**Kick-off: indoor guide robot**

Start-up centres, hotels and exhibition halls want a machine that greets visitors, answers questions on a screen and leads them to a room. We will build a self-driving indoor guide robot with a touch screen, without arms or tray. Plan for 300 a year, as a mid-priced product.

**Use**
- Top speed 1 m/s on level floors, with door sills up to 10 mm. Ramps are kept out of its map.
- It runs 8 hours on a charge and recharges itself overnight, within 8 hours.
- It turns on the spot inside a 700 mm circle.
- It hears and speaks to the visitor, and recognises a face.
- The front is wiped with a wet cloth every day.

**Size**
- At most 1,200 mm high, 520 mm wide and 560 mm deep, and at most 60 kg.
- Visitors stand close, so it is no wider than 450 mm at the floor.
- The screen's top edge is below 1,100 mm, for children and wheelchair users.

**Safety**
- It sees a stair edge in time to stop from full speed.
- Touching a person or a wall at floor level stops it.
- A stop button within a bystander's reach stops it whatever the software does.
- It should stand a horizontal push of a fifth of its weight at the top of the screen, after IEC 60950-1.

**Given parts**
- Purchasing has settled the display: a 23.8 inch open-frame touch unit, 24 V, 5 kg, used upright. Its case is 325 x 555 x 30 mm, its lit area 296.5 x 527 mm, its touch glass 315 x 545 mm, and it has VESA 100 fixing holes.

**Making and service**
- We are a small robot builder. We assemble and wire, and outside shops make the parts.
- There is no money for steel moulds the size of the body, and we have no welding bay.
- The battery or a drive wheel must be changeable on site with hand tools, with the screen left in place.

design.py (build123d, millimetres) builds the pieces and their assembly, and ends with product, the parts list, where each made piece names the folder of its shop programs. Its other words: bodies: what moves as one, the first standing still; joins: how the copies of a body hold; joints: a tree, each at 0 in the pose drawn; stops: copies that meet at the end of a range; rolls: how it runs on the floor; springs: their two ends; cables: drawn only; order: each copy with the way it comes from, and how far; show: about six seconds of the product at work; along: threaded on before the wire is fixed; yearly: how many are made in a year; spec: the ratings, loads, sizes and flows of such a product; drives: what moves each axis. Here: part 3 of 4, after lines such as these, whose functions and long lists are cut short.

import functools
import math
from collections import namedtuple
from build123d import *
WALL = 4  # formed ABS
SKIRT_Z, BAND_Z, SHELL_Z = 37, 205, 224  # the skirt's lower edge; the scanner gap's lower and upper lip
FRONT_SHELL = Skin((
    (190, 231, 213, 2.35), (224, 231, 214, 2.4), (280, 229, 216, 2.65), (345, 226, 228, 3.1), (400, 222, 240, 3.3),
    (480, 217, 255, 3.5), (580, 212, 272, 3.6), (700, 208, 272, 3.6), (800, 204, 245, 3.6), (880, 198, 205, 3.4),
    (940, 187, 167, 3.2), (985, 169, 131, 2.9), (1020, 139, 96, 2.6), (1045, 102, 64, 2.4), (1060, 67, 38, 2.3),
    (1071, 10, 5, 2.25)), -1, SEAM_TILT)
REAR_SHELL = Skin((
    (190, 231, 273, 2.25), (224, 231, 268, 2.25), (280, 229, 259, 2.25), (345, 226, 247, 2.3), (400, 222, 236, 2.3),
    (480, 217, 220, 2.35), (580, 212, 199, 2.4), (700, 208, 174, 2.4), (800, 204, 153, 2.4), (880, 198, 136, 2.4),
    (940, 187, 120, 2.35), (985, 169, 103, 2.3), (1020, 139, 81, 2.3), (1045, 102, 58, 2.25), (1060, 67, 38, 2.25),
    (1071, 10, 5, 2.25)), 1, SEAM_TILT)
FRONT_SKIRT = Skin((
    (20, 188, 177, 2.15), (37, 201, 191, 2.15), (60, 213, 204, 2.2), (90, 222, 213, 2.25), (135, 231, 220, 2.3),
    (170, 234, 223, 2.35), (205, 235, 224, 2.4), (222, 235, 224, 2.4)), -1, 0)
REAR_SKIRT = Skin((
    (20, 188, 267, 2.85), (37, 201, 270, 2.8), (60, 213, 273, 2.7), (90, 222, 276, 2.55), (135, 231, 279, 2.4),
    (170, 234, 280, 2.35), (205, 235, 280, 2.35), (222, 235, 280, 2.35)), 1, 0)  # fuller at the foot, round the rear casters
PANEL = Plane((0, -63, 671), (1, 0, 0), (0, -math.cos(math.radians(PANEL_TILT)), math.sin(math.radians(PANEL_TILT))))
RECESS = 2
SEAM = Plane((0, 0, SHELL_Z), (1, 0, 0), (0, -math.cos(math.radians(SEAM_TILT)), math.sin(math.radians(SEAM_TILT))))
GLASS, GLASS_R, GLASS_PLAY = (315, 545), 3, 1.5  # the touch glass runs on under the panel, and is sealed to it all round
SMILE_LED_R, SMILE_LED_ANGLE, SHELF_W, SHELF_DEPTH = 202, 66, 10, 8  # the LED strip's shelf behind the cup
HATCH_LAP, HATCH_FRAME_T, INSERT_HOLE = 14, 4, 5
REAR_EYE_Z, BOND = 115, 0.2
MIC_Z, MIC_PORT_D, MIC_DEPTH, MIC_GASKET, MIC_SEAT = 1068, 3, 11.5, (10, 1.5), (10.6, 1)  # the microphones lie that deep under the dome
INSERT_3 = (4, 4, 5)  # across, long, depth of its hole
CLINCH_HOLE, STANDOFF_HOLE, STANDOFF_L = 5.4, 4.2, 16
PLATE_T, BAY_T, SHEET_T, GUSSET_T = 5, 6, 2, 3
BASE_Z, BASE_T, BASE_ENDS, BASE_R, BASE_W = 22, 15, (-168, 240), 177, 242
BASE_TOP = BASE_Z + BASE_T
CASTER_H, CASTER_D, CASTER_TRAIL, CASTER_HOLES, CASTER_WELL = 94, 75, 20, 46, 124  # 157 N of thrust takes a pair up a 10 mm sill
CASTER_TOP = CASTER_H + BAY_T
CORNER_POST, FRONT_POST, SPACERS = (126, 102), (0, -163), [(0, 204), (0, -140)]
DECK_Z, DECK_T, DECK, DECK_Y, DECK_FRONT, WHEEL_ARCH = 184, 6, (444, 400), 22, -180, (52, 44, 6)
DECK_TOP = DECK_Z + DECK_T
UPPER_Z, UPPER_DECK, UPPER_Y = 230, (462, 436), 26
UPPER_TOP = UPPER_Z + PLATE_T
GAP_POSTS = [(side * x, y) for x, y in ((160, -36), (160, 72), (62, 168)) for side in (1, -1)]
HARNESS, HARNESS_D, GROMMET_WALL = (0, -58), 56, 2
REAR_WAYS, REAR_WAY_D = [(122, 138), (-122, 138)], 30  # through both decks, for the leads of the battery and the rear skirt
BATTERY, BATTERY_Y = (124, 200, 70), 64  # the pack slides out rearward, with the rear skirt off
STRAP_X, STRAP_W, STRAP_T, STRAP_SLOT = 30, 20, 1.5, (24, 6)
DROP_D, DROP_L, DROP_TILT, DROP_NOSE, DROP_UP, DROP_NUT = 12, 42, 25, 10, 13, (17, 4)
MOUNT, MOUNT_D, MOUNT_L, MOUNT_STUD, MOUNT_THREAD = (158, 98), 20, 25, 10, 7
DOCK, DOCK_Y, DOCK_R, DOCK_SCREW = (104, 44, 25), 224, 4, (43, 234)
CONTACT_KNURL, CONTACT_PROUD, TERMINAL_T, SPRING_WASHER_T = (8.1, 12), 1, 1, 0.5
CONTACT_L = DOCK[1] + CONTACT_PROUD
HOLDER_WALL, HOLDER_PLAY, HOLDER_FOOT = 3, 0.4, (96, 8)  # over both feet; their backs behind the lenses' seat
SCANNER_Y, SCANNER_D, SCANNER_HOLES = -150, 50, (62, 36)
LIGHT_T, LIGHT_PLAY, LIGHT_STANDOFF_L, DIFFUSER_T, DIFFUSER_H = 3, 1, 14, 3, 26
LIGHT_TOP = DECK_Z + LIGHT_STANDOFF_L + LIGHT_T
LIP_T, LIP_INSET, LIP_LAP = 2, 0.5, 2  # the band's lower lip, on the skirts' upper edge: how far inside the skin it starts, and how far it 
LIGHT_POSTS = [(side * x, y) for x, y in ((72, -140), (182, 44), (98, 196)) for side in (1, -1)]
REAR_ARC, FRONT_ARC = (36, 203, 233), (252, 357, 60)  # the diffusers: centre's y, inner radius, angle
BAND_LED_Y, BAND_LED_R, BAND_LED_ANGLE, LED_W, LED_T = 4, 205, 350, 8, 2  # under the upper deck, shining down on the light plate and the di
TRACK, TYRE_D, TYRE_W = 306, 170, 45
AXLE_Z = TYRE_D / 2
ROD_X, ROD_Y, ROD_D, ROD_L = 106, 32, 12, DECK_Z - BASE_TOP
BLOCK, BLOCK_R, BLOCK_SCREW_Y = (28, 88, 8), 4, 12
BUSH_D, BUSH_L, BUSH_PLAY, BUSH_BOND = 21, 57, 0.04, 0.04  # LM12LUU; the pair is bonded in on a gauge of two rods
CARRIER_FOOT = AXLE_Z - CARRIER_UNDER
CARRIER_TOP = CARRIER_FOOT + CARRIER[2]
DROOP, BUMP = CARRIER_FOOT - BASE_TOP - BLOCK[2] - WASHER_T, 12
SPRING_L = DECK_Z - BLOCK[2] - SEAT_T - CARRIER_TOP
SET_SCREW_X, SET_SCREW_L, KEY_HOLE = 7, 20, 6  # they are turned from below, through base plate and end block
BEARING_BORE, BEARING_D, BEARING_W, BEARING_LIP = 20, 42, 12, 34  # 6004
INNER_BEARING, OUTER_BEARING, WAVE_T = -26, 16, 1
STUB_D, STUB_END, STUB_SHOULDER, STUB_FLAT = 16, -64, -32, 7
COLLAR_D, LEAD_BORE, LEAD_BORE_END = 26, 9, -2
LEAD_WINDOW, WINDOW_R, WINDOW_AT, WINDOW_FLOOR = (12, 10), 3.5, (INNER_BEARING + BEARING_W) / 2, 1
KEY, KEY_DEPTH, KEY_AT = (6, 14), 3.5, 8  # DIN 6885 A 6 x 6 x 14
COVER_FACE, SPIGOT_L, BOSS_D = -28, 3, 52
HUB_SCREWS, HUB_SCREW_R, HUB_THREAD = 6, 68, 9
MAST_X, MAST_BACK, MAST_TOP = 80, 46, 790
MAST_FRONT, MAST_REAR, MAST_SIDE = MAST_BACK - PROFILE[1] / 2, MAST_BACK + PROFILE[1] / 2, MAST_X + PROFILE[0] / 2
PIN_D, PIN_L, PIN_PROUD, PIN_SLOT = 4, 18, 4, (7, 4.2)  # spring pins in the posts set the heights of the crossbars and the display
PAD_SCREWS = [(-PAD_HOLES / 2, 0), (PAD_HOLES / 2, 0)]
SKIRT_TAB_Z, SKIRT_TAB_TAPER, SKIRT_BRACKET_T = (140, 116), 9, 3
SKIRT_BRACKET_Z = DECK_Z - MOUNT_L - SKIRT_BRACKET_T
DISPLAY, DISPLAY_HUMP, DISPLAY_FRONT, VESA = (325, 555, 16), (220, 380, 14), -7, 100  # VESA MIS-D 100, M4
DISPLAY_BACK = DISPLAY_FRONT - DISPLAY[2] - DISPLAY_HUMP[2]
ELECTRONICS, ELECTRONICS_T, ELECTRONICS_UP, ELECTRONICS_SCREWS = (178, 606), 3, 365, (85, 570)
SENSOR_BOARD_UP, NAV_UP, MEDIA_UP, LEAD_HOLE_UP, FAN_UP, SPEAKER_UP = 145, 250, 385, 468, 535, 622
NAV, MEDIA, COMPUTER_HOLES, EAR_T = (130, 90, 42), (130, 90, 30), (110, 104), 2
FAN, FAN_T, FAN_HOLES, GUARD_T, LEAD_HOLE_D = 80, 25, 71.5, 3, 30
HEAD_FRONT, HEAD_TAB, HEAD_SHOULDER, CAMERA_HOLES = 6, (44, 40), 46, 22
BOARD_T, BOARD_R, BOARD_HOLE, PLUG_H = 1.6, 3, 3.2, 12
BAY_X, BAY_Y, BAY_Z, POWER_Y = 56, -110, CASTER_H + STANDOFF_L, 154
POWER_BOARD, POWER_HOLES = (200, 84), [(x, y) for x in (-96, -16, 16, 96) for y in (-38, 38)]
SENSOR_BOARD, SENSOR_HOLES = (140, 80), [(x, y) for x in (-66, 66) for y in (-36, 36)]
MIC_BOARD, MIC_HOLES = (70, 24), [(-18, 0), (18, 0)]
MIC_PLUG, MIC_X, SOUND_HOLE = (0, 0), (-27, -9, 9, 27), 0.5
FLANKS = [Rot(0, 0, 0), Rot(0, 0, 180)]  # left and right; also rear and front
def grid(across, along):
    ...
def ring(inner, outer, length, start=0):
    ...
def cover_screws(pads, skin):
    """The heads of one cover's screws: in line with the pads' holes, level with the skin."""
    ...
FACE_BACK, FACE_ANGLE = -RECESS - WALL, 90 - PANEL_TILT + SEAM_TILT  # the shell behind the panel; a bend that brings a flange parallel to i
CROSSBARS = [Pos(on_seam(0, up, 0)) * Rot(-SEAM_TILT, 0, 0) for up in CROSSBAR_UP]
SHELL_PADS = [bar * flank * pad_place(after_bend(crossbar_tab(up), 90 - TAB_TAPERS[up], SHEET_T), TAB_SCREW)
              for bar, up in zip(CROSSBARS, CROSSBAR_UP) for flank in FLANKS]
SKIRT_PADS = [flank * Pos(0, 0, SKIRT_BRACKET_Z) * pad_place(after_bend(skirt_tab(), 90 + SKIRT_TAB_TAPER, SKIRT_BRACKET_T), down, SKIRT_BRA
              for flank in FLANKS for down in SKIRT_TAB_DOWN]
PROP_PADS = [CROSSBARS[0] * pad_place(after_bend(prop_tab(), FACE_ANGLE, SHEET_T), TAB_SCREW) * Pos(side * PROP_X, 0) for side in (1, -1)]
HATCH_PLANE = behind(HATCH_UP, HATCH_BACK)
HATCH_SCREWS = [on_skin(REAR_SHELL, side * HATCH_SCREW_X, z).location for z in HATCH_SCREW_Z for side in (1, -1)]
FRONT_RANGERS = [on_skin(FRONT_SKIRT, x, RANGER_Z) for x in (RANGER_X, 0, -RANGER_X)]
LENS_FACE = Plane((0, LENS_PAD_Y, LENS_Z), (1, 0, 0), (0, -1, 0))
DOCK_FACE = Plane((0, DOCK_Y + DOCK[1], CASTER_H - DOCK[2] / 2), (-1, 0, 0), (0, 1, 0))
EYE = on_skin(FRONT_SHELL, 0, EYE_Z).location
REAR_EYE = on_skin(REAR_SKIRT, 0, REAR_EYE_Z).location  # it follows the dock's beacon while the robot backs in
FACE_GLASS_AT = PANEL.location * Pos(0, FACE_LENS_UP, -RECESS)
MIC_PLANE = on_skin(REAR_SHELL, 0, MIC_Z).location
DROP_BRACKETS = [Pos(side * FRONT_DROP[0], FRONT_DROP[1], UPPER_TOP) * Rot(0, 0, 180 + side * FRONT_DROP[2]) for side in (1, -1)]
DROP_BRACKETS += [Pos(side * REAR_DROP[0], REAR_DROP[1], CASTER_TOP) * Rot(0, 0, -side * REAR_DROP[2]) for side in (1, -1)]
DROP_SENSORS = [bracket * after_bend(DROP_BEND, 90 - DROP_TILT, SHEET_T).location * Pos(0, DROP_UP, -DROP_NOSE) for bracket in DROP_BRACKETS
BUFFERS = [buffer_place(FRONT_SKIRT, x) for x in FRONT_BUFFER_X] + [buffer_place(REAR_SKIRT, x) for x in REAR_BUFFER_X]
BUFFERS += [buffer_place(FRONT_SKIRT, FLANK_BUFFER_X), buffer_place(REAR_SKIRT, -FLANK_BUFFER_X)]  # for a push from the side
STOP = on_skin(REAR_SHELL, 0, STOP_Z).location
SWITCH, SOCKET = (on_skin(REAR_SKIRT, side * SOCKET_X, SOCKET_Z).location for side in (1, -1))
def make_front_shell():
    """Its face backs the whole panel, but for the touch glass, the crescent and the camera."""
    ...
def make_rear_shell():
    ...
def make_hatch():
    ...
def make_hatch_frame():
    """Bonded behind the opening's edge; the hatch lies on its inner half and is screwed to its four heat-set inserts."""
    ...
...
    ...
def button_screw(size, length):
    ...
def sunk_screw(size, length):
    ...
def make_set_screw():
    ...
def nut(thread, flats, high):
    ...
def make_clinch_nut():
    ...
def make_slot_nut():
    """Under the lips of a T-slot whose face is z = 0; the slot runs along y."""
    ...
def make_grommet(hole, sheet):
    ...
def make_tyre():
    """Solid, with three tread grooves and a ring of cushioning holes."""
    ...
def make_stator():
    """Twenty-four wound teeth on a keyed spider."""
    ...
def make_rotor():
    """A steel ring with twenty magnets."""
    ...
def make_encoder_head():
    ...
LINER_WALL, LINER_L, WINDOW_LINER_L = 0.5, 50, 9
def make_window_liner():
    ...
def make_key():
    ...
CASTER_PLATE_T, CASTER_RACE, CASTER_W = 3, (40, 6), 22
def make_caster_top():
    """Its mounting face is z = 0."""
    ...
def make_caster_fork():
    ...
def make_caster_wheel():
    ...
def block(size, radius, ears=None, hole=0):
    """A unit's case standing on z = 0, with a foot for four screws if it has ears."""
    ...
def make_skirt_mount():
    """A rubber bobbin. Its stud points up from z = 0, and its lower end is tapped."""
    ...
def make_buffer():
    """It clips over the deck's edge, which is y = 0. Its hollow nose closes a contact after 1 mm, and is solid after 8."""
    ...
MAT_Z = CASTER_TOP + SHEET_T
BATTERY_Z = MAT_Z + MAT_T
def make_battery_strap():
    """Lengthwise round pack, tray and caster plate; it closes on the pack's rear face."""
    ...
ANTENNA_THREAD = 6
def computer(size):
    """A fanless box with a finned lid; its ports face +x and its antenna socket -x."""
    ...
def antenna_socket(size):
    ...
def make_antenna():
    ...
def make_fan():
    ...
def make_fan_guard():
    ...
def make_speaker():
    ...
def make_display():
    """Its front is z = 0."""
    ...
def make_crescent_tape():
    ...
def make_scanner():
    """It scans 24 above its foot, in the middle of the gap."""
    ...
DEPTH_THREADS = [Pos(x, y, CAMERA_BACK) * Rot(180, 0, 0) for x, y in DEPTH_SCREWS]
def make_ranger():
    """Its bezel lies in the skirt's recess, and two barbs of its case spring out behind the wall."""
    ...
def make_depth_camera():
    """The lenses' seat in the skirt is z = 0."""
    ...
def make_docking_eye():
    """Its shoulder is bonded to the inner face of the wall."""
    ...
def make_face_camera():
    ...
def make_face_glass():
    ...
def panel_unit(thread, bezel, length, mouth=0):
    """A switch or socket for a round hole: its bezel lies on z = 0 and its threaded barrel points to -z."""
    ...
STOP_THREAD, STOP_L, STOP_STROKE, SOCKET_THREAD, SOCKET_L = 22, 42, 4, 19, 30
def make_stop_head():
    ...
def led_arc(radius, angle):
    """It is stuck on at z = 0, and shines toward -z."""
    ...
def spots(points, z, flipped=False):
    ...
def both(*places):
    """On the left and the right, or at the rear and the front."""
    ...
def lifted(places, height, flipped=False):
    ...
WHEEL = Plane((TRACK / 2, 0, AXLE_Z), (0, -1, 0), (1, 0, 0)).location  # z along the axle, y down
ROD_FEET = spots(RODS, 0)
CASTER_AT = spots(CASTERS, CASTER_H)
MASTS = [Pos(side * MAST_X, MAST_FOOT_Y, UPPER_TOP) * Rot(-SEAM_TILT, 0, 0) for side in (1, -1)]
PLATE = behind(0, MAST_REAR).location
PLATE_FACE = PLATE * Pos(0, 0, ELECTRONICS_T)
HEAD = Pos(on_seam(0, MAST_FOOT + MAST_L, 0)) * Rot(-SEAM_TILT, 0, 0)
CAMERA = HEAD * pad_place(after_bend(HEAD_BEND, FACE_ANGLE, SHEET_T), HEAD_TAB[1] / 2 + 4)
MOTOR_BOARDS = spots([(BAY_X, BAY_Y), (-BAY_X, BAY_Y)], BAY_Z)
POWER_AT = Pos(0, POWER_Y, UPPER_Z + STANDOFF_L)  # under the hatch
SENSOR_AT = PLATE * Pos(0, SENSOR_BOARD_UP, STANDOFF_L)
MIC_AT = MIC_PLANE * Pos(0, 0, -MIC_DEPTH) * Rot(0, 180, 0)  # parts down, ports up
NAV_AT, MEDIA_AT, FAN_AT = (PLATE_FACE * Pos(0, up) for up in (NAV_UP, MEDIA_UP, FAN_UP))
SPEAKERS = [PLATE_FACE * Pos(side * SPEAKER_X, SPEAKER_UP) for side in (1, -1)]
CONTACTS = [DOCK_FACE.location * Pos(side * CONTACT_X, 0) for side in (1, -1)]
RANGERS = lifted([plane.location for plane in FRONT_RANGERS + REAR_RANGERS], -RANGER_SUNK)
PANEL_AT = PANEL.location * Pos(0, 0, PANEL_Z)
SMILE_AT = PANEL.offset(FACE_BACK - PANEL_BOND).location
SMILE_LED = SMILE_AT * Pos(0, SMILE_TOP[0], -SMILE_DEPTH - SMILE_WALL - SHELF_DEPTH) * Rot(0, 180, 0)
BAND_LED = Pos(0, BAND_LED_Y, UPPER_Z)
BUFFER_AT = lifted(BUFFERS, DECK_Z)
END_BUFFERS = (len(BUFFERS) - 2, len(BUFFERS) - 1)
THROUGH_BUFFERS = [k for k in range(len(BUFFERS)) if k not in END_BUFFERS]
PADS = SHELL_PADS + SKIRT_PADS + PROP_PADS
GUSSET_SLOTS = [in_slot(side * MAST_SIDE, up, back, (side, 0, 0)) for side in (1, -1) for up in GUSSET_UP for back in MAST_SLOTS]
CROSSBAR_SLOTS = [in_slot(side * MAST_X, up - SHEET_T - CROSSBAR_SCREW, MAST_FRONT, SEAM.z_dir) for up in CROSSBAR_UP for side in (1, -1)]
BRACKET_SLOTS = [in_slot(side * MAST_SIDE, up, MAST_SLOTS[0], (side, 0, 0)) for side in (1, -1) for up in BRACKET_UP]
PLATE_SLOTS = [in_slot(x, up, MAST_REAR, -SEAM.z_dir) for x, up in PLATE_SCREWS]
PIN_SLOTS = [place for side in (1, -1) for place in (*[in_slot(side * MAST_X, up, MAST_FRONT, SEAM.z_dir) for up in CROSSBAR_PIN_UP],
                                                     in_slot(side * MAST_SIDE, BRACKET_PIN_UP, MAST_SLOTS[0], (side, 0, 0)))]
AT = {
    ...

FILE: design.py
    "Axle set screw": spots(SET_SCREWS, AXLE_Z - STUB_FLAT - SET_SCREW_L, True),
    "Caster screw": spots(CASTER_SCREWS, CASTER_H - CASTER_PLATE_T, True),
    "Dock screw": spots(DOCK_SCREWS, CASTER_H - DOCK[2], True),
    "Contact screw": lifted(CONTACTS, -CONTACT_L - TERMINAL_T - SPRING_WASHER_T, True),
    "Bay board screw": spots(BAY_STANDOFFS, BAY_Z + BOARD_T),
    "Power board screw": [POWER_AT * place for place in spots(POWER_HOLES, BOARD_T)],
    "Deck screw": spots(CORNER_POSTS + RODS, DECK_TOP),
    "Sunk deck screw": spots([FRONT_POST], DECK_TOP - 0.08),
    "Upper block screw": spots(BLOCK_SCREWS, DECK_TOP),
    "Lower gap screw": spots(GAP_POSTS, DECK_Z, True),
    "Upper gap screw": spots(GAP_POSTS, UPPER_TOP),
    "Scanner screw": spots(SCANNER_SCREWS, DECK_TOP + EAR_T),
    "Depth sensor screw": [LENS_FACE.location * place for place in lifted(DEPTH_THREADS, HOLDER_WALL)],
    "Skirt bracket screw": spots(MOUNTS, SKIRT_BRACKET_Z, True),
    "Light plate screw": spots(LIGHT_POSTS, LIGHT_TOP),
    "Gusset screw": lifted(GUSSET_SLOTS, GUSSET_T),
    "Foot screw": spots(MAST_SCREWS, UPPER_TOP + GUSSET_T),
    "Crossbar screw": lifted(CROSSBAR_SLOTS, SHEET_T),
    "Bracket screw": lifted(BRACKET_SLOTS, SHEET_T),
    "Plate screw": lifted(PLATE_SLOTS, ELECTRONICS_T),
    "Head screw": [HEAD * place for place in spots(HEAD_SCREWS, SHEET_T)],
    "Display screw": [DISPLAY_MOUNT.location * place for place in spots(grid(VESA, VESA), -SHEET_T, True)],
    "Unit screw": [PLATE_FACE * place for place in spots(COMPUTER_SCREWS + SPEAKER_SCREWS, EAR_T)],
    "Fan screw": [PLATE_FACE * place for place in spots(FAN_SCREWS, FAN_T + GUARD_T)],
    "Sensor board screw": [SENSOR_AT * place for place in spots(SENSOR_HOLES, BOARD_T)],
    "Microphone screw": [MIC_AT * place for place in spots(MIC_HOLES, BOARD_T)],
    "Camera screw": [CAMERA * place for place in spots([(-CAMERA_HOLES / 2, 0), (CAMERA_HOLES / 2, 0)], -SHEET_T, True)],
    "Cover screw": lifted([head for pads, skin in ((SHELL_PADS, FRONT_SHELL), (SHELL_PADS, REAR_SHELL), (SKIRT_PADS, FRONT_SKIRT), (SKIRT_PADS, REAR_SKIRT))
                           for head in cover_screws(pads, skin)], -0.22),
    "Hatch screw": lifted(HATCH_SCREWS, -0.22),
    "Slot nut": GUSSET_SLOTS + CROSSBAR_SLOTS + BRACKET_SLOTS + PLATE_SLOTS,
    "Tab nut": [pad * place for pads, sheet in ((SHELL_PADS, SHEET_T), (SKIRT_PADS, SKIRT_BRACKET_T)) for pad in pads for place in spots(PAD_SCREWS, -sheet, True)],
    "Plate nut": [PLATE * place for place in spots(COMPUTER_SCREWS + SPEAKER_SCREWS + FAN_SCREWS, 0, True)],
    "Standoff": spots(POWER_STANDOFFS, UPPER_Z) + spots(BAY_STANDOFFS, CASTER_H) + [PLATE * place for place in spots(SENSOR_STANDOFFS, 0)],
    "Light standoff": spots(LIGHT_POSTS, DECK_Z),
    "Frame pin": lifted(PIN_SLOTS, PIN_PROUD - PIN_L),
    "Microphone insert": [MIC_AT * place for place in spots(MIC_HOLES, 0)],
    "Microphone gasket": [MIC_AT * Pos(x, 0, -MIC_SEAT[1]) for x in MIC_X],
    "Speaker gasket": [DUCT_PLANE.location * place for place in spots(CONES, 0, True)],
    "Hatch insert": lifted(HATCH_SCREWS, -WALL - BOND),
    "Cover pad": PADS,
    "Ultrasonic ranger": RANGERS,
}
# The screws of wheels, suspension, casters, posts and frame go in with medium thread lock, which isn't listed as a join
SCREWS = {
    "Lower spacer screw": (6, 25), "Upper spacer screw": (6, 16), "Post screw": (6, 16), "Lower rod screw": (6, 25), "Deck screw": (6, 16),
    "Lower gap screw": (6, 16), "Upper gap screw": (6, 16), "Drop bracket screw": (4, 6),
    "Lower block screw": (5, 22), "Upper block screw": (5, 16), "Dock screw": (5, 30), "Tray screw": (5, 8), "Caster screw": (5, 8),
    "Skirt bracket screw": (6, 8), "Gusset screw": (5, 8), "Foot screw": (5, 8), "Crossbar screw": (5, 8), "Bracket screw": (5, 8),
    "Plate screw": (5, 8), "Head screw": (5, 8), "Display screw": (4, 8), "Unit screw": (4, 8), "Contact screw": (4, 8), "Fan screw": (4, 35),
    "Bay board screw": (3, 6), "Power board screw": (3, 6), "Sensor board screw": (3, 6), "Microphone screw": (3, 6), "Camera screw": (3, 6),
    "Scanner screw": (3, 8), "Light plate screw": (3, 8), "Depth sensor screw": (3, 8),
}
SUNK_SCREWS = {"Hub screw": (4, 12), "Cover screw": (4, 12), "Hatch screw": (4, 8), "Sunk deck screw": (6, 16)}


def copies_of(piece, places):
    return [place * piece for place in places]


def screws(name):
    return copies_of(button_screw(*SCREWS[name]) if name in SCREWS else sunk_screw(*SUNK_SCREWS[name]), AT[name])


if __name__ == "__main__":
    assembly = Compound(children=[
        Pos(0, 0, BASE_Z) * make_base_plate(),  # Base plate-1
        Pos(0, 0, CASTER_H) * make_rear_caster_plate(),  # Rear caster plate-1
        Pos(0, 0, CASTER_H) * make_front_caster_plate(),  # Front caster plate-1
        Pos(0, 0, DECK_Z) * make_deck(),  # Deck-1
        Pos(0, 0, UPPER_Z) * make_upper_deck(),  # Upper deck-1
        *copies_of(make_spacer(), spots(SPACERS, BASE_TOP)),  # Spacer
        *copies_of(make_deck_post(), spots(POSTS, CASTER_TOP)),  # Deck post
        *copies_of(make_gap_post(), spots(GAP_POSTS, DECK_TOP)),  # Gap post
        Pos(*HARNESS, DECK_Z) * make_grommet(HARNESS_D, DECK_T),  # Deck grommet-1
        *copies_of(make_grommet(REAR_WAY_D, DECK_T), spots(REAR_WAYS, DECK_Z)),  # Rear deck grommet
        Pos(*HARNESS, UPPER_Z) * make_grommet(HARNESS_D, PLATE_T),  # Upper grommet-1

        *copies_of(make_grommet(REAR_WAY_D, PLATE_T), spots(REAR_WAYS, UPPER_Z)),  # Rear upper grommet
        *copies_of(make_buffer(), [BUFFER_AT[k] for k in THROUGH_BUFFERS]),  # Switching edge
        *copies_of(make_buffer(), [BUFFER_AT[k] for k in END_BUFFERS]),  # End switching edge
        *copies_of(make_end_block(), both(Pos(ROD_X, 0, BASE_TOP), Pos(ROD_X, 0, DECK_Z) * Rot(0, 180, 0))),  # End block
        *copies_of(make_guide_rod(), lifted(ROD_FEET, BASE_TOP)),  # Guide rod
        *copies_of(make_stop_washer(), lifted(ROD_FEET, BASE_TOP + BLOCK[2]) + lifted(ROD_FEET, CARRIER_TOP)),  # Stop washer
        *copies_of(make_spring(), lifted(ROD_FEET, CARRIER_TOP)),  # Spring
        *copies_of(make_spring_guide(), lifted(ROD_FEET, CARRIER_TOP + SPRING_L)),  # Spring guide
        *copies_of(make_wheel_carrier(), both(Pos(ROD_X, 0, AXLE_Z))),  # Wheel carrier
        *copies_of(ring(ROD_D + BUSH_PLAY, BUSH_D - BUSH_BOND, BUSH_L), lifted(ROD_FEET, CARRIER_FOOT)),  # Bush
        *copies_of(make_axle(), both(WHEEL)),  # Axle
        *copies_of(make_key(), both(WHEEL * Plane((0, BEARING_BORE / 2 - KEY_DEPTH, KEY_AT), (0, 0, 1), (0, 1, 0)).location)),  # Stator key
        *copies_of(ring(LEAD_BORE - 2 * LINER_WALL, LEAD_BORE, LINER_L, STUB_END), both(WHEEL)),  # Bore liner
        *copies_of(make_window_liner(), both(WHEEL * Plane((0, COLLAR_D / 2, WINDOW_AT), (0, 0, 1), (0, 1, 0)).location)),  # Window liner
        *copies_of(make_stator(), both(WHEEL)),  # Wheel stator
        *copies_of(make_rotor(), both(WHEEL)),  # Wheel rotor
        *copies_of(make_encoder_head(), both(WHEEL)),  # Encoder head
        *copies_of(ring(BOSS_D, BOSS_D + 11, 4, SPIGOT_L - TYRE_W / 2), both(WHEEL)),  # Encoder ring
        *copies_of(ring(BEARING_BORE, 27, BEARING_W), both(WHEEL * Pos(0, 0, INNER_BEARING), WHEEL * Pos(0, 0, OUTER_BEARING))),  # Bearing inner ring
        *copies_of(ring(27.3, BEARING_D, BEARING_W), both(WHEEL * Pos(0, 0, INNER_BEARING), WHEEL * Pos(0, 0, OUTER_BEARING))),  # Bearing outer ring
        *copies_of(ring(BEARING_BORE + 0.2, COLLAR_D, WAVE_T), both(WHEEL * Pos(0, 0, OUTER_BEARING - WAVE_T))),  # Wave washer
        *copies_of(make_hub(), both(WHEEL)),  # Hub
        *copies_of(make_hub_cover(), both(WHEEL)),  # Hub cover
        *copies_of(make_tyre(), both(WHEEL)),  # Tyre
        *copies_of(make_caster_top(), CASTER_AT),  # Caster top
        *copies_of(make_caster_fork(), CASTER_AT),  # Caster fork
        *copies_of(make_caster_wheel(), [at * Pos(0, CASTER_TRAIL, CASTER_D / 2 - CASTER_H) * Rot(0, 90, 0) for at in CASTER_AT]),  # Caster wheel
        Pos(0, BATTERY_Y, CASTER_TOP) * make_battery_tray(),  # Battery tray-1
        Pos(0, BATTERY_Y, MAT_Z) * make_battery_mat(),  # Battery mat-1
        Pos(0, BATTERY_Y, BATTERY_Z) * block(BATTERY, 5),  # Battery-1
        *copies_of(make_battery_strap(), spots([(STRAP_X, 0), (-STRAP_X, 0)], 0)),  # Battery strap
        *copies_of(make_drop_bracket(), DROP_BRACKETS),  # Drop bracket
        *copies_of(post_blank(DROP_D, DROP_L), DROP_SENSORS),  # Drop sensor
        *copies_of(nut(DROP_D, *DROP_NUT), lifted(DROP_SENSORS, DROP_NOSE) + lifted(DROP_SENSORS, DROP_NOSE - SHEET_T - DROP_NUT[1])),  # Drop sensor nut
        *copies_of(make_motor_board(), MOTOR_BOARDS),  # Motor board
        POWER_AT * make_power_board(),  # Power board-1
        DOCK_FACE.location * make_contact_block(),  # Contact block-1
        *copies_of(make_dock_contact(), CONTACTS),  # Dock contact
        *copies_of(ring(4.3, 12, TERMINAL_T), lifted(CONTACTS, -CONTACT_L, True)),  # Ring terminal
        *copies_of(ring(4.3, 9, SPRING_WASHER_T), lifted(CONTACTS, -CONTACT_L - TERMINAL_T, True)),  # Terminal washer
        Pos(0, SCANNER_Y, DECK_TOP) * make_scanner(),  # Laser scanner-1
        *copies_of(make_skirt_mount(), spots(MOUNTS, DECK_Z)),  # Skirt mount
        *copies_of(make_skirt_bracket(), both(Pos(0, 0, SKIRT_BRACKET_Z))),  # Skirt bracket
        Pos(0, 0, LIGHT_TOP - LIGHT_T) * make_light_plate(),  # Light plate-1
        Pos(0, FRONT_ARC[0], LIGHT_TOP) * Rot(0, 0, 180) * make_front_diffuser(),  # Front diffuser-1
        Pos(0, REAR_ARC[0], LIGHT_TOP) * make_rear_diffuser(),  # Rear diffuser-1
        BAND_LED * led_arc(BAND_LED_R, BAND_LED_ANGLE),  # Band LED strip-1
        *copies_of(make_frame_post(), MASTS),  # Frame post
        *copies_of(post_blank(PIN_D, PIN_L), AT["Frame pin"]),  # Frame pin
        Pos(MAST_SIDE, 0, UPPER_TOP) * make_left_gusset(),  # Left gusset-1
        Pos(-MAST_SIDE, 0, UPPER_TOP) * make_right_gusset(),  # Right gusset-1
        CROSSBARS[0] * make_lower_crossbar(),  # Lower crossbar-1
        CROSSBARS[1] * make_middle_crossbar(),  # Middle crossbar-1
        CROSSBARS[2] * make_upper_crossbar(),  # Upper crossbar-1
        DISPLAY_MOUNT.location * make_display_bracket(),  # Display bracket-1
        PANEL.offset(DISPLAY_FRONT).location * make_display(),  # Display-1
        PANEL.offset(DISPLAY_FRONT).location * block((*GLASS, -RECESS - DISPLAY_FRONT), GLASS_R),  # Touch screen-1
        PLATE * make_electronics_plate(),  # Electronics plate-1
        PLATE * Pos(0, LEAD_HOLE_UP) * make_grommet(LEAD_HOLE_D, ELECTRONICS_T),  # Plate grommet-1
        SENSOR_AT * make_sensor_board(),  # Sensor board-1
        NAV_AT * computer(NAV),  # Navigation computer-1
        MEDIA_AT * computer(MEDIA),  # Screen computer-1
        *copies_of(make_antenna(), [NAV_AT * antenna_socket(NAV), MEDIA_AT * antenna_socket(MEDIA)]),  # Antenna
        FAN_AT * make_fan(),  # Fan-1
        FAN_AT * Pos(0, 0, FAN_T) * make_fan_guard(),  # Fan guard-1
        *copies_of(make_speaker(), SPEAKERS),  # Speaker
        DUCT_PLANE.location * make_speaker_duct(),  # Speaker duct-1
        *copies_of(make_speaker_gasket(), AT["Speaker gasket"]),  # Speaker gasket
        HEAD * make_head_bracket(),  # Head bracket-1
        CAMERA * make_face_camera(),  # Face camera-1
        MIC_PLANE * make_microphone_duct(),  # Microphone duct-1
        *copies_of(make_microphone_gasket(), AT["Microphone gasket"]),  # Microphone gasket
        *copies_of(ring(3, INSERT_3[0], INSERT_3[1], -INSERT_3[1]), AT["Microphone insert"]),  # Microphone insert
        MIC_AT * make_microphone_board(),  # Microphone board-1
        Location() * make_front_shell(),  # Front shell-1
        Location() * make_rear_shell(),  # Rear shell-1
        Location() * make_front_skirt(),  # Front skirt-1
        Location() * make_rear_skirt(),  # Rear skirt-1
        Pos(0, 0, BAND_Z - LIP_T) * make_front_light_lip(),  # Front light lip-1
        Pos(0, 0, BAND_Z - LIP_T) * make_rear_light_lip(),  # Rear light lip-1
        HATCH_PLANE.location * make_hatch(),  # Hatch-1
        HATCH_PLANE.location * make_hatch_frame(),  # Hatch frame-1
        PANEL_AT * make_front_panel(),  # Front panel-1
        PANEL.offset(-RECESS).location * make_panel_tape(),  # Panel tape-1
        FACE_GLASS_AT * make_face_glass(),  # Face glass-1
        PANEL.offset(FACE_BACK).location * make_crescent_tape(),  # Crescent tape-1
        SMILE_AT * make_crescent(),  # Crescent-1
        SMILE_LED * led_arc(SMILE_LED_R, SMILE_LED_ANGLE),  # Crescent LED strip-1
        *copies_of(make_docking_eye(), [EYE, REAR_EYE]),  # Docking eye
        LENS_FACE.location * make_depth_holder(),  # Depth holder-1
        LENS_FACE.location * make_depth_camera(),  # Depth camera-1
        *copies_of(make_ranger(), RANGERS),  # Ultrasonic ranger
        STOP * panel_unit(STOP_THREAD, 30, STOP_L, 14),  # Stop button-1
        STOP * make_stop_head(),  # Stop button head-1
        STOP * Pos(0, 0, -WALL - 0.7) * ring(STOP_THREAD, 28, 5, -5),  # Stop button nut-1
        SWITCH * panel_unit(SOCKET_THREAD, 23, SOCKET_L),  # Power switch-1
        SOCKET * panel_unit(SOCKET_THREAD, 23, SOCKET_L, 13),  # Charging socket-1
        *copies_of(nut(SOCKET_THREAD, 22, 3), lifted([SWITCH, SOCKET], -WALL - 3.4)),  # Panel nut
        *copies_of(make_cover_pad(), PADS),  # Cover pad
        *copies_of(make_slot_nut(), AT["Slot nut"]),  # Slot nut
        *copies_of(make_clinch_nut(), AT["Tab nut"]),  # Tab nut
        *copies_of(make_clinch_nut(), AT["Plate nut"]),  # Plate nut
        *copies_of(ring(3, STANDOFF_HOLE, STANDOFF_L), AT["Standoff"]),  # Standoff
        *copies_of(ring(3, STANDOFF_HOLE, LIGHT_STANDOFF_L), AT["Light standoff"]),  # Light standoff
        *copies_of(ring(4, INSERT_HOLE, HATCH_FRAME_T, -HATCH_FRAME_T), AT["Hatch insert"]),  # Hatch insert
        *copies_of(make_set_screw(), AT["Axle set screw"]),  # Axle set screw
        *screws("Lower spacer screw"),  # Lower spacer screw
        *screws("Upper spacer screw"),  # Upper spacer screw
        *screws("Post screw"),  # Post screw
        *screws("Drop bracket screw"),  # Drop bracket screw
        *screws("Lower rod screw"),  # Lower rod screw
        *screws("Deck screw"),  # Deck screw
        *screws("Lower gap screw"),  # Lower gap screw
        *screws("Upper gap screw"),  # Upper gap screw
        *screws("Lower block screw"),  # Lower block screw
        *screws("Upper block screw"),  # Upper block screw
        *screws("Dock screw"),  # Dock screw
        *screws("Tray screw"),  # Tray screw
        *screws("Caster screw"),  # Caster screw
        *screws("Skirt bracket screw"),  # Skirt bracket screw
        *screws("Gusset screw"),  # Gusset screw
        *screws("Foot screw"),  # Foot screw
        *screws("Crossbar screw"),  # Crossbar screw
        *screws("Bracket screw"),  # Bracket screw
        *screws("Plate screw"),  # Plate screw
        *screws("Head screw"),  # Head screw
        *screws("Display screw"),  # Display screw
        *screws("Unit screw"),  # Unit screw
        *screws("Contact screw"),  # Contact screw
        *screws("Fan screw"),  # Fan screw
        *screws("Bay board screw"),  # Bay board screw
        *screws("Sensor board screw"),  # Sensor board screw
        *screws("Power board screw"),  # Power board screw
        *screws("Microphone screw"),  # Microphone screw
        *screws("Camera screw"),  # Camera screw
        *screws("Scanner screw"),  # Scanner screw
        *screws("Light plate screw"),  # Light plate screw
        *screws("Depth sensor screw"),  # Depth sensor screw
        *screws("Hub screw"),  # Hub screw
        *screws("Cover screw"),  # Cover screw
        *screws("Hatch screw"),  # Hatch screw
        *screws("Sunk deck screw"),  # Sunk deck screw
    ])


# ---------------------------------------------------------------- the product
def thread(size, pitch, start, end, male=False):
    return {"male": male, "d": size, "pitch": pitch, "from": list(start), "to": list(end)}


def made(name, material, finish, **more):
    return {name: {"folder": name.lower().replace(" ", "_"), "material": material, "finish": finish, **more}}


def bought(name, sold_as, finish, grams, **more):
    return {name: {"bought": sold_as, "finish": finish, "grams": grams, **more}}


WHITE, BLUE, PALE_BLUE, BLACK, STEEL, ZINC = "#f4f4f0 plastic", "#2f33d6 plastic", "#5048e8 plastic", "black plastic", "mild steel S235", "zinc steel"
MOTOR = "frameless outer-rotor BLDC motor with Hall sensors, 24 V 100 W, 4.5 N m rated, 10 N m peak"
ENCODER = "magnetic ring encoder, 4096 counts"
CASTER = "swivel castor 75 mm, polyurethane wheel, ball races, 50 kg"
MONITOR = "open-frame touch display 23.8 inch, wide-range input, 24 V 20 W"  # one unit, its glass a piece of its own
E_STOP = "emergency stop button 22 mm, latching, two NC contacts, 24 V 5 A"
SAFETY_EDGE = "clip-on pressure-sensitive rubber edge 30 long, for 6 mm plate, 7 mm overtravel, 24 V 0.01 A"
ANTENNA_SOCKET = thread(ANTENNA_THREAD, 0.75, (-NAV[0] / 2, 0, 16), (6 - NAV[0] / 2, 0, 16))

PIECES = {
    **made("Front shell", "ABS V0", WHITE), **made("Rear shell", "ABS V0", WHITE), **made("Hatch", "ABS V0", WHITE),
    **made("Front skirt", "ABS V0", WHITE), **made("Rear skirt", "ABS V0", WHITE),
    **made("Hatch frame", "ABS V0", WHITE), **made("Crescent", "PA12", "#dcefff plastic"),
    **made("Front panel", "PC", "#17181a plastic"), **made("Panel tape", "foam", "black foam"), **made("Light plate", "acrylic", BLUE),
    **made("Front diffuser", "acrylic", BLUE), **made("Rear diffuser", "acrylic", BLUE),
    **made("Front light lip", "PC", PALE_BLUE), **made("Rear light lip", "PC", PALE_BLUE),
    **made("Cover pad", "rubber EPDM", "black rubber"), **made("Battery mat", "rubber EPDM", "black rubber"),
    **made("Stop washer", "rubber NR", "black rubber"),
    **made("Microphone duct", "PA12", "white plastic"), **made("Depth holder", "PA12", "white plastic"), **made("Speaker duct", "ABS", "black plastic"),
    **made("Microphone gasket", "foam", "black foam"), **made("Speaker gasket", "foam", "black foam"),
    **made("Base plate", STEEL, "black paint"), **made("Upper deck", STEEL, "black paint"),
    **made("Rear caster plate", STEEL, ZINC), **made("Front caster plate", STEEL, ZINC),
    **made("Deck", "aluminium 6061-T6", "aluminium"), **made("Electronics plate", "aluminium 5052-H32", "aluminium"),
    **{key: value for name in ("Battery tray", "Skirt bracket", "Left gusset", "Right gusset", "Lower crossbar", "Middle crossbar", "Upper crossbar",
                               "Display bracket", "Head bracket", "Drop bracket") for key, value in made(name, STEEL, ZINC).items()},
    **{key: value for name in ("Spacer", "Deck post", "Gap post", "End block", "Wheel carrier", "Hub", "Hub cover")
       for key, value in made(name, "aluminium 6061-T6", "aluminium").items()},
    **made("Frame post", "aluminium 6063-T6", "aluminium"), **made("Guide rod", "hardened shaft steel", "steel"),
    **made("Axle", "steel C45", "blackened steel"), **made("Spring", "spring steel", "steel"), **made("Spring guide", "acetal (POM)", "white plastic"),
    **made("Contact block", "acetal (POM)", BLACK), **made("Dock contact", "brass C360", "nickel"),
    **{key: value for name in ("Motor board", "Power board", "Sensor board", "Microphone board") for key, value in made(name, "FR4", "green plastic").items()},
    **bought("Wheel stator", MOTOR, "copper", 1050, material="electrical steel M400-50A"),
    **bought("Wheel rotor", MOTOR, "steel", 450, material=STEEL),
    **bought("Encoder head", f"read head of a {ENCODER}", BLACK, 5), **bought("Encoder ring", f"pole ring of a {ENCODER}", "dark grey plastic", 18),
    **bought("Tyre", "solid tyre 170 x 45", "black rubber", 310, material="rubber NR"),
    **bought("Stator key", "parallel key DIN 6885 A 6x6x14", "steel", 4, material="steel C45"),
    **bought("Bore liner", "silicone cable sleeve 9 x 8 x 50", "white rubber", 1, material="silicone"),
    **bought("Window liner", "silicone cable sleeve 12 x 10 x 9", "white rubber", 1, material="silicone"),
    **bought("Wave washer", "wave spring washer 20 x 26, 100 N at 1 mm", "steel", 2, material="spring steel", flexible=True),
    **bought("Bush", "linear ball bushing LM12LUU 12 x 21 x 57, sealed", "steel", 80, material="bearing steel 100Cr6"),
    **bought("Skirt mount", "rubber bobbin mount 20 x 25, 45 Shore A, stud M6 x 10 and tapped M6", "black rubber", 22, material="rubber NR",
             threads=[thread(6, 1, (0, 0, 0), (0, 0, MOUNT_STUD), True), thread(6, 1, (0, 0, -MOUNT_L), (0, 0, MOUNT_THREAD - MOUNT_L))]),
    **bought("Switching edge", f"{SAFETY_EDGE}, lead in and lead out", "black rubber", 8, material="rubber EPDM"),
    **bought("End switching edge", f"{SAFETY_EDGE}, with 8k2 end resistor", "black rubber", 8, material="rubber EPDM"),
    **bought("Frame pin", "spring pin ISO 8752 4x18", "blackened steel", 1, material="spring steel"),
    "Bearing inner ring": {"bought": "BEARING 6004"}, "Bearing outer ring": {"bought": "BEARING 6004"},
    **bought("Caster top", CASTER, ZINC, 130), **bought("Caster fork", CASTER, ZINC, 140), **bought("Caster wheel", CASTER, "dark grey rubber", 115),
    **bought("Battery", "lithium-ion battery pack 24 V 25 Ah with protection circuit, thermistor and XT60 socket", "#1f6fd0 plastic", 3800),
    **bought("Battery strap", "hook-and-loop webbing strap 20 x 650", "black fabric", 14, material="fabric"),
    **bought("Face glass", "round cover glass 16 x 1", "clear", 1, material="glass"),
    **bought("Crescent tape", "double-sided foam tape 4.5 x 0.5", "white foam", 1, material="foam"),
    **bought("Rear deck grommet", "rubber grommet 30 x 6", "black rubber", 3, material="rubber EPDM"),
    **bought("Rear upper grommet", "rubber grommet 30 x 5", "black rubber", 3, material="rubber EPDM"),
    **bought("Deck grommet", "rubber grommet 56 x 6", "black rubber", 6, material="rubber EPDM"),
    **bought("Upper grommet", "rubber grommet 56 x 5", "black rubber", 6, material="rubber EPDM"),
    **bought("Plate grommet", "rubber grommet 30 x 3", "black rubber", 3, material="rubber EPDM"),
    **bought("Drop sensor", "laser distance sensor M12, class 1, 1 m, switching output, 12 V 0.2 W", "nickel", 25, threads=[thread(DROP_D, 1, (0, 0, 0), (0, 0, 30), True)]),
    **bought("Drop sensor nut", "sensor lock nut M12x1", "nickel", 4, threads=[thread(DROP_D, 1, (0, 0, 0), (0, 0, 4))]),
    **bought("Ring terminal", "ring terminal M4, 2.5 mm2", "tin", 1, material="copper"),
    **bought("Laser scanner", "2D laser scanner (lidar) 25 m, 5 V 2 W", BLACK, 130),
    **bought("Depth camera", "depth camera, USB, 5 V 2 W", BLACK, 45,
             threads=[thread(3, 0.5, place.position, (place * Pos(0, 0, -6)).position) for place in DEPTH_THREADS]),
    **bought("Ultrasonic ranger", "snap-in ultrasonic range sensor, RS485, 5 V 0.1 W", "#4a463e plastic", 14),
    **bought("Docking eye", "infrared docking receiver, 5 V 0.05 W", "#55585a plastic", 4),
    **bought("Face camera", "camera module, USB, 5 V 1 W", BLACK, 20,
             threads=[thread(3, 0.5, (side * CAMERA_HOLES / 2, 0, 0), (side * CAMERA_HOLES / 2, 0, 6)) for side in (1, -1)]),
    **bought("Band LED strip", "blue LED strip 12 V 4 W, self-adhesive", "#4050ff plastic", 25),
    **bought("Crescent LED strip", "white LED strip 12 V 1 W, self-adhesive", "white plastic", 4),
    **bought("Display", MONITOR, "dark grey paint", 4000,
             threads=[thread(4, 0.7, (x, y, DISPLAY_BACK - DISPLAY_FRONT), (x, y, DISPLAY_BACK - DISPLAY_FRONT + 9)) for x, y in grid(VESA, VESA)]),
    **bought("Touch screen", MONITOR, "#2c2f98 plastic", 1000),
    **bought("Navigation computer", "fanless quad-core computer, 4 GB, Wi-Fi, 12 V 10 W", "dark grey paint", 650, threads=[ANTENNA_SOCKET]),
    **bought("Screen computer", "fanless quad-core computer, 2 GB, 4G, audio amplifier, wide-range input, 24 V 7 W", "dark grey paint", 450, threads=[ANTENNA_SOCKET]),
    **bought("Antenna", "stub antenna, SMA", BLACK, 10, threads=[thread(ANTENNA_THREAD, 0.75, (0, 0, 0), (0, 0, -5), True)]),
    **bought("Fan", "fan 80 x 25, 12 V 1 W", BLACK, 75), **bought("Fan guard", "finger guard 80 x 80", BLACK, 10, material="ABS"),
    **bought("Speaker", "boxed loudspeaker 4 ohm 10 W", BLACK, 140),
    **bought("Stop button", E_STOP, "yellow plastic", 35, threads=[thread(STOP_THREAD, 1, (0, 0, 0), (0, 0, -14), True)]),
    **bought("Stop button head", E_STOP, "#c8201a plastic", 12),
    **bought("Stop button nut", "panel ring nut M22x1", BLACK, 3, threads=[thread(STOP_THREAD, 1, (0, 0, 0), (0, 0, -5))]),
    **bought("Power switch", "latching push switch 19 mm, 24 V 5 A", "stainless steel", 22, threads=[thread(SOCKET_THREAD, 1, (0, 0, 0), (0, 0, -14), True)]),
    **bought("Charging socket", "keyed charging socket 19 mm, 30 V 10 A", "nickel", 20, threads=[thread(SOCKET_THREAD, 1, (0, 0, 0), (0, 0, -14), True)]),
    **bought("Panel nut", "panel nut M19x1", "nickel", 4, threads=[thread(SOCKET_THREAD, 1, (0, 0, 0), (0, 0, 3))]),
    **bought("Slot nut", "T-slot nut M5 with spring ball, slot 6", ZINC, 3, material=STEEL, threads=[thread(5, 0.8, (0, 0, -0.4), (0, 0, -5.2))]),
    "Tab nut": {"bought": "CLINCH M4"}, "Plate nut": {"bought": "CLINCH M4"}, "Standoff": {"bought": f"STANDOFF M3x{STANDOFF_L}"},
    "Light standoff": {"bought": f"STANDOFF M3x{LIGHT_STANDOFF_L}"},
    "Hatch insert": {"bought": "INSERT M4x4"}, "Microphone insert": {"bought": "INSERT M3x4"}, "Terminal washer": {"bought": "DIN137 M4"},
    "Axle set screw": {"bought": f"ISO4026 M8x{SET_SCREW_L}"},
    **{name: {"bought": f"ISO7380 M{size}x{length}"} for name, (size, length) in SCREWS.items()},
    **{name: {"bought": f"ISO10642 M{size}x{length}"} for name, (size, length) in SUNK_SCREWS.items()},
}


def named(name, *numbers):
    return [f"{name}-{number}" for number in numbers]


def span(first, count):
    return range(first, first + count)


BODIES, JOINTS, STOPS, SPRINGS, DRIVES, JOINS, ROLLERS = {"body": ["Base plate-1"]}, [], [], [], [], [], []
for n, (side, sign) in enumerate((("left", 1), ("right", -1)), 1):
    pair = span(2 * n - 1, 2)
    upper_washers = [k + 4 for k in pair]
    BODIES[f"{side} carrier"] = [f"{name}-{n}" for name in ("Wheel carrier", "Axle", "Stator key", "Wheel stator", "Encoder head", "Bore liner", "Window liner", "Wave washer")]
    BODIES[f"{side} carrier"] += named("Bush", *pair) + named("Stop washer", *upper_washers) + named("Bearing inner ring", *pair) + named("Axle set screw", *pair)
    BODIES[f"{side} wheel"] = [f"{name}-{n}" for name in ("Hub", "Hub cover", "Tyre", "Wheel rotor", "Encoder ring")] + named(
        "Bearing outer ring", *pair) + named("Hub screw", *span(HUB_SCREWS * (n - 1) + 1, HUB_SCREWS))
    JOINTS += [{"name": f"{side} suspension", "type": "slide", "on": "body", "moves": f"{side} carrier", "at": [sign * ROD_X, 0, AXLE_Z],
                "axis": [0, 0, 1], "range": [-DROOP, BUMP]},  # the wheel drops only where the floor falls away
               {"name": f"{side} wheel", "type": "hinge", "on": f"{side} carrier", "moves": f"{side} wheel", "at": [sign * TRACK / 2, 0, AXLE_Z], "axis": [1, 0, 0]}]
    STOPS += [{"joint": f"{side} suspension", "at": -DROOP, "between": [f"Bush-{pair[0]}", f"Stop washer-{pair[0]}"]},
              {"joint": f"{side} suspension", "at": BUMP, "between": [f"Stop washer-{upper_washers[0]}", f"Spring guide-{pair[0]}"]}]
    SPRINGS += [{"copy": f"Spring-{k}", "from": ["body", [*RODS[k - 1], CARRIER_TOP + SPRING_L]],
                 "to": [f"{side} carrier", [*RODS[k - 1], CARRIER_TOP]]} for k in pair]
    DRIVES.append({"joint": f"{side} wheel", "by": [f"Wheel stator-{n}", f"Wheel rotor-{n}"], "rated": 4.5, "peak": 10, "speed": 675, "brake": False})  # 1 m/s
    ROLLERS.append([f"{side} wheel", f"Tyre-{n}"])
    JOINS += [[f"Bush-{k}", f"Wheel carrier-{n}", "glue"] for k in pair]
    JOINS += [[f"Stop washer-{k}", f"End block-{2 * n - 1}", "glue"] for k in pair] + [[f"Stop washer-{k}", f"Wheel carrier-{n}", "glue"] for k in upper_washers]
    JOINS += [[f"Bearing outer ring-{pair[0]}", f"Hub cover-{n}", "press"], [f"Bearing outer ring-{pair[1]}", f"Hub-{n}", "press"],
              [f"Wheel rotor-{n}", f"Hub-{n}", "glue"], [f"Tyre-{n}", f"Hub-{n}", "glue"], [f"Encoder ring-{n}", f"Hub cover-{n}", "glue"],
              [f"Encoder head-{n}", f"Wheel stator-{n}", "glue"], [f"Bore liner-{n}", f"Axle-{n}", "glue"], [f"Window liner-{n}", f"Axle-{n}", "glue"]]
for n, (corner, at) in enumerate(zip(("rear left", "rear right", "front right", "front left"), CASTER_AT), 1):
    x, y, _ = at.position
    BODIES[f"{corner} fork"], BODIES[f"{corner} caster"] = [f"Caster fork-{n}"], [f"Caster wheel-{n}"]
    JOINTS += [{"name": f"{corner} swivel", "type": "hinge", "on": "body", "moves": f"{corner} fork",
                "at": [x, y, CASTER_H - CASTER_PLATE_T - CASTER_RACE[1]], "axis": [0, 0, 1]},
               {"name": f"{corner} caster", "type": "hinge", "on": f"{corner} fork", "moves": f"{corner} caster",
                "at": [x, y + CASTER_TRAIL, CASTER_D / 2], "axis": [1, 0, 0]}]
    ROLLERS.append([f"{corner} caster", f"Caster wheel-{n}"])
BODIES["stop head"] = ["Stop button head-1"]
JOINTS.append({"name": "stop", "type": "slide", "on": "body", "moves": "stop head", "at": list(STOP.position), "axis": list(STOP.z_axis.direction),
               "range": [-STOP_STROKE, 0], "holds_by": ["Stop button-1", "Stop button head-1"]})

TABS = [f"{name} crossbar-1" for name in ("Lower", "Middle", "Upper") for _ in FLANKS] + [f"Skirt bracket-{n}" for n in (1, 1, 2, 2)]
TABS += ["Lower crossbar-1"] * len(PROP_PADS)
EDGES = {k: f"{name}-{n}" for name, ks in (("Switching edge", THROUGH_BUFFERS), ("End switching edge", END_BUFFERS)) for n, k in enumerate(ks, 1)}
STANDOFF_SHEETS = ["Upper deck-1"] * 8 + ["Front caster plate-1"] * 8 + ["Electronics plate-1"] * len(SENSOR_HOLES)
JOINS += [[f"Cover pad-{k}", tab, "glue"] for k, tab in enumerate(TABS, 1)]
# Nuts and standoffs are clinched into their sheets, the inserts are melted in, and the straps close by hook and loop
JOINS += [[f"Tab nut-{k + 1}", TABS[k // 2], "press"] for k in range(len(AT["Tab nut"]))]
JOINS += [[f"Plate nut-{k + 1}", "Electronics plate-1", "press"] for k in range(len(AT["Plate nut"]))]
JOINS += [[f"Standoff-{k}", sheet, "press"] for k, sheet in enumerate(STANDOFF_SHEETS, 1)]
JOINS += [[f"Light standoff-{k + 1}", "Deck-1", "press"] for k in range(len(LIGHT_POSTS))]
JOINS += [[f"Hatch insert-{k + 1}", "Hatch frame-1", "press"] for k in range(len(HATCH_SCREWS))]
JOINS += [[f"Microphone insert-{k + 1}", "Microphone duct-1", "press"] for k in range(len(MIC_HOLES))]
JOINS += [[f"Microphone gasket-{k + 1}", "Microphone duct-1", "glue"] for k in range(len(MIC_X))]
JOINS += [[f"Frame pin-{k + 1}", f"Frame post-{k // len(PIN_HOLES) + 1}", "press"] for k in range(len(PIN_SLOTS))]
JOINS += [[edge, "Deck-1", "clamp"] for edge in EDGES.values()]
JOINS += [join for k in (1, 2) for join in ([f"Dock contact-{k}", "Contact block-1", "press"], [f"Speaker gasket-{k}", "Speaker duct-1", "glue"],
                                            [f"Rear deck grommet-{k}", "Deck-1", "snap"], [f"Rear upper grommet-{k}", "Upper deck-1", "snap"])]
JOINS += [[f"Ultrasonic ranger-{k + 1}", "Front skirt-1" if k < len(FRONT_RANGERS) else "Rear skirt-1", "snap"] for k in range(len(RANGERS))]
JOINS += [[f"Battery strap-{k}", held, "tie"] for k in (1, 2) for held in ("Battery-1", "Battery tray-1")]
JOINS += [["Panel tape-1", taped, "glue"] for taped in ("Front panel-1", "Front shell-1", "Touch screen-1", "Face glass-1")]
JOINS += [["Depth holder-1", "Front skirt-1", "glue"], ["Front light lip-1", "Front skirt-1", "glue"], ["Rear light lip-1", "Rear skirt-1", "glue"],
          ["Crescent-1", "Crescent tape-1", "glue"], ["Crescent tape-1", "Front shell-1", "glue"], ["Crescent LED strip-1", "Crescent-1", "glue"],
          ["Hatch frame-1", "Rear shell-1", "glue"], ["Front diffuser-1", "Light plate-1", "glue"], ["Rear diffuser-1", "Light plate-1", "glue"],
          ["Band LED strip-1", "Upper deck-1", "glue"], ["Docking eye-1", "Front shell-1", "glue"], ["Docking eye-2", "Rear skirt-1", "glue"],
          ["Microphone duct-1", "Rear shell-1", "glue"], ["Speaker duct-1", "Rear shell-1", "glue"], ["Battery mat-1", "Battery tray-1", "glue"],
          ["Deck grommet-1", "Deck-1", "snap"], ["Upper grommet-1", "Upper deck-1", "snap"], ["Plate grommet-1", "Electronics plate-1", "snap"]]

# ---------------------------------------------------------------- order of assembly
ABOVE, BELOW, FRONT, REAR = (0, 0, 1), (0, 0, -1), (0, -1, 0), (0, 1, 0)


def put(what, way=None, travel=60):
    step = {"put": [what] if isinstance(what, str) else what}
    return {**step, "from": [round(v, 5) for v in way], "travel": travel} if way else step


def group(name, *steps):
    return {"group": name, "steps": list(steps)}


def drive(name, numbers=None, travel=None, back=False):
    """The steps that bring these copies in, each along its own z."""
    ways = {}
    for k in numbers or span(1, len(AT[name])):
        ways.setdefault(tuple(round(-v if back else v, 5) + 0 for v in AT[name][k - 1].z_axis.direction), []).append(f"{name}-{k}")
    length = {**SCREWS, **SUNK_SCREWS}.get(name, (0, 10))[1]
    return [put(names, way, travel or length + 4) for way, names in ways.items()]


def wheel_steps(n, sign):
    out, inward, first = (sign, 0, 0), (-sign, 0, 0), 2 * n - 1
    bearing = lambda k: [f"Bearing inner ring-{k}", f"Bearing outer ring-{k}"]
    return [
        group(f"hub {n}", put(f"Hub-{n}"), put(f"Wheel rotor-{n}", inward), put(bearing(first + 1), inward, 60), put(f"Tyre-{n}", inward)),
        group(f"hub cover {n}", put(f"Hub cover-{n}"), put(bearing(first), out, 20), put(f"Encoder ring-{n}", out, 20)),
        group(f"wheel {n}", put(f"Axle-{n}"), put(f"Bore liner-{n}", inward), put(f"Window liner-{n}", BELOW, 15),
              put(f"Stator key-{n}", BELOW, 15), put(f"Wheel stator-{n}", out), put(f"Encoder head-{n}", inward),
              put(f"Wave washer-{n}", out, 30), put(f"@hub cover {n}", inward), put(f"@hub {n}", out, 70),
              *drive("Hub screw", span(HUB_SCREWS * (n - 1) + 1, HUB_SCREWS))),
        group(f"drive {n}", put(f"Wheel carrier-{n}"), put(named("Bush", first, first + 1), BELOW, 60),
              put(f"@wheel {n}", out, 40), *drive("Axle set screw", (first, first + 1), 25)),
    ]


def bay_steps(n, plate):
    """A caster plate with its two casters and its corner posts."""
    pair = span(2 * n - 1, 2)
    return [put(plate), *[put([f"Caster top-{k}", f"Caster fork-{k}", f"Caster wheel-{k}"], BELOW, 20) for k in pair],
            *drive("Caster screw", span(8 * n - 7, 8)), put(named("Deck post", *pair), ABOVE, 10), *drive("Post screw", pair)]


def drop_steps(k):
    tail = out_of(DROP_SENSORS[k - 1])
    return [put(f"Drop sensor-{k}"), put(f"Drop sensor nut-{k}", -tail, 20), put(f"Drop bracket-{k}", -tail, 20), put(f"Drop sensor nut-{k + 4}", -tail, 12)]


def tab_steps(tab, *pads):
    return [put(tab), *drive("Tab nut", [k for pad in pads for k in (2 * pad - 1, 2 * pad)], 5), *drive("Cover pad", pads)]


def slot_steps(n, sign):
    """A post with its nuts, slid in from the top, the lowest first; their spring balls keep them where they are put. Then its pins."""
    nuts = [k for k, place in enumerate(AT["Slot nut"], 1) if sign * place.position.X > 0]
    nuts.sort(key=lambda k: AT["Slot nut"][k - 1].position.Z)
    return [put(f"Frame post-{n}"), *[put(f"Slot nut-{k}", SEAM.y_dir, MAST_TOP) for k in nuts],
            *drive("Frame pin", span(len(PIN_HOLES) * (n - 1) + 1, len(PIN_HOLES)), 20)]


def out_of(place):
    return place.z_axis.direction


ORDER = [
    *wheel_steps(1, 1), *wheel_steps(2, -1),
    group("dock", put("Contact block-1"), put(named("Dock contact", 1, 2), REAR), put(named("Ring terminal", 1, 2), FRONT, 10),
          put(named("Terminal washer", 1, 2), FRONT, 10), *drive("Contact screw")),
    *[group(f"drop sensor {k}", *drop_steps(k)) for k in span(1, 4)],
    group("rear bay", *bay_steps(1, "Rear caster plate-1"), put("@dock", BELOW), *drive("Dock screw"),
          put("Battery tray-1", ABOVE, 10), *drive("Tray screw"), put("Battery mat-1", ABOVE, 40),
          put("@drop sensor 3", ABOVE), put("@drop sensor 4", ABOVE), *drive("Drop bracket screw", span(5, 4))),
    group("front plate", put("Front caster plate-1"), *drive("Standoff", span(9, 8), 20, back=True)),
    group("front bay", *bay_steps(2, "@front plate"), put("Deck post-5", ABOVE, 10), *drive("Post screw", [5]),
          put(named("Motor board", 1, 2), ABOVE), *drive("Bay board screw")),
    group("skirt bracket 1", *tab_steps("Skirt bracket-1", 7, 8)), group("skirt bracket 2", *tab_steps("Skirt bracket-2", 9, 10)),
    group("depth camera", put("Depth holder-1"), put("Depth camera-1", FRONT, 30), *drive("Depth sensor screw")),
    group("deck", put("Deck-1"), *drive("Light standoff", travel=20, back=True), put(["Deck grommet-1", *named("Rear deck grommet", 1, 2)], ABOVE, 12),
          *[put(edge, BUFFERS[k].y_axis.direction, 12) for k, edge in EDGES.items()],
          put(named("Gap post", *span(1, 6)), ABOVE, 10), *drive("Lower gap screw"), put(named("Skirt mount", *span(1, 4)), BELOW, 12),
          put("@skirt bracket 1", BELOW, 10), put("@skirt bracket 2", BELOW, 10), *drive("Skirt bracket screw")),
    group("light band", put("Light plate-1"), put("Front diffuser-1", ABOVE, 10), put("Rear diffuser-1", ABOVE, 10)),
    group("upper deck", put("Upper deck-1"), *drive("Standoff", span(1, 8), 20, back=True), put("Band LED strip-1", BELOW, 10),
          put(["Upper grommet-1", *named("Rear upper grommet", 1, 2)], ABOVE, 12),
          put("@drop sensor 1", ABOVE), put("@drop sensor 2", ABOVE), *drive("Drop bracket screw", span(1, 4))),
    group("left post", *slot_steps(1, 1), put("Left gusset-1", (1, 0, 0), 10), *drive("Gusset screw", span(1, 4))),
    group("right post", *slot_steps(2, -1), put("Right gusset-1", (-1, 0, 0), 10), *drive("Gusset screw", span(5, 4))),
    group("crossbar 1", *tab_steps(TABS[0], 1, 2), *drive("Cover pad", (11, 12))),
    *[group(f"crossbar {k}", *tab_steps(TABS[2 * k - 1], 2 * k - 1, 2 * k)) for k in (2, 3)],
    group("electronics", put("Electronics plate-1"), *drive("Plate nut", travel=5), *drive("Standoff", span(17, 4), 20, back=True),
          put("Plate grommet-1", out_of(PLATE), 10),
          put(["Sensor board-1", "Navigation computer-1", "Screen computer-1", "Fan-1", "Speaker-1", "Speaker-2"], out_of(PLATE)),
          put("Fan guard-1", out_of(PLATE), 10), *drive("Sensor board screw"), *drive("Unit screw"), *drive("Fan screw"), put(named("Antenna", 1, 2), (1, 0, 0), 10)),
    group("head", put("Head bracket-1"), put("Face camera-1", out_of(CAMERA), 10), *drive("Camera screw")),
    group("display", put("Display bracket-1"), put(["Display-1", "Touch screen-1"], PANEL.z_dir, 10), *drive("Display screw")),
    # The display is bonded in with the cover face down on the bench; the two go on, and come off, as one.
    group("front cover", put("Front shell-1"), put("Docking eye-1", -out_of(EYE), 15), put("Panel tape-1", PANEL.z_dir, 10),
          put("Front panel-1", PANEL.z_dir, 10), put(["Face glass-1", "Crescent tape-1"], -PANEL.z_dir, 10), put("Crescent-1", -PANEL.z_dir, 10),
          put("Crescent LED strip-1", -PANEL.y_dir, 12), put("@display", -SEAM.z_dir, 200)),
    group("hatch frame", put("Hatch frame-1"), *drive("Hatch insert")),
    group("microphones", put("Microphone duct-1"), *drive("Microphone insert"), *drive("Microphone gasket"),
          put("Microphone board-1", out_of(MIC_AT), 10), *drive("Microphone screw")),
    group("speaker duct", put("Speaker duct-1"), *drive("Speaker gasket")),
    group("rear cover", put("Rear shell-1"), put("@hatch frame", FRONT, 40), put("@microphones", out_of(MIC_AT), 20), put("@speaker duct", FRONT, 40),
          put(["Stop button-1", "Stop button head-1"], out_of(STOP), 50), put("Stop button nut-1", -out_of(STOP), 45)),
    group("front skirt", put("Front skirt-1"), put("Front light lip-1", ABOVE, 10), *drive("Ultrasonic ranger", (1, 2, 3), 30), put("@depth camera", REAR, 20)),
    group("rear skirt", put("Rear skirt-1"), put("Rear light lip-1", ABOVE, 10), *drive("Ultrasonic ranger", (4, 5, 6), 30),
          put("Docking eye-2", -out_of(REAR_EYE), 15), put("Power switch-1", out_of(SWITCH), 40), put("Charging socket-1", out_of(SOCKET), 40),
          put("Panel nut-1", -out_of(SWITCH), 35), put("Panel nut-2", -out_of(SOCKET), 35)),
    put("Base plate-1"), put(named("Spacer", 1, 2), ABOVE, 10), *drive("Lower spacer screw"),
    put(named("End block", 1, 3), ABOVE, 10), *drive("Lower block screw"), put(named("Guide rod", *span(1, 4)), ABOVE, 15), *drive("Lower rod screw"),
    put(named("Stop washer", *span(1, 4)), ABOVE, 150), put("@drive 1", ABOVE, 190), put("@drive 2", ABOVE, 190),
    put(named("Stop washer", *span(5, 4)), ABOVE, 80), put(named("Spring", *span(1, 4)), ABOVE, 80),
    put(named("Spring guide", *span(1, 4)), ABOVE, 70), put(named("End block", 2, 4), ABOVE, 15),
    put("@rear bay", ABOVE, 190), put("@front bay", ABOVE, 190), *drive("Upper spacer screw"),
    put("@deck", ABOVE, 100), *drive("Deck screw"), *drive("Sunk deck screw"), *drive("Upper block screw"),
    put("@light band", ABOVE), *drive("Light plate screw"), put("@upper deck", ABOVE), *drive("Upper gap screw"),
    put("Laser scanner-1", ABOVE), *drive("Scanner screw"), put("Power board-1", ABOVE), *drive("Power board screw"),
    put("@left post", ABOVE), put("@right post", ABOVE), *drive("Foot screw"),
    *[put(f"@crossbar {k}", SEAM.z_dir) for k in (1, 2, 3)], *drive("Crossbar screw"),
    put("@electronics", out_of(PLATE)), *drive("Plate screw"), put("@head", out_of(HEAD)), *drive("Head screw"),
    put("Battery-1", REAR, 300), {"put": named("Battery strap", 1, 2), "in_place": "threaded"},
    put("@front skirt", FRONT, 240), *drive("Cover screw", span(13, 4)), put("@rear skirt", REAR, 280), *drive("Cover screw", span(17, 4)),
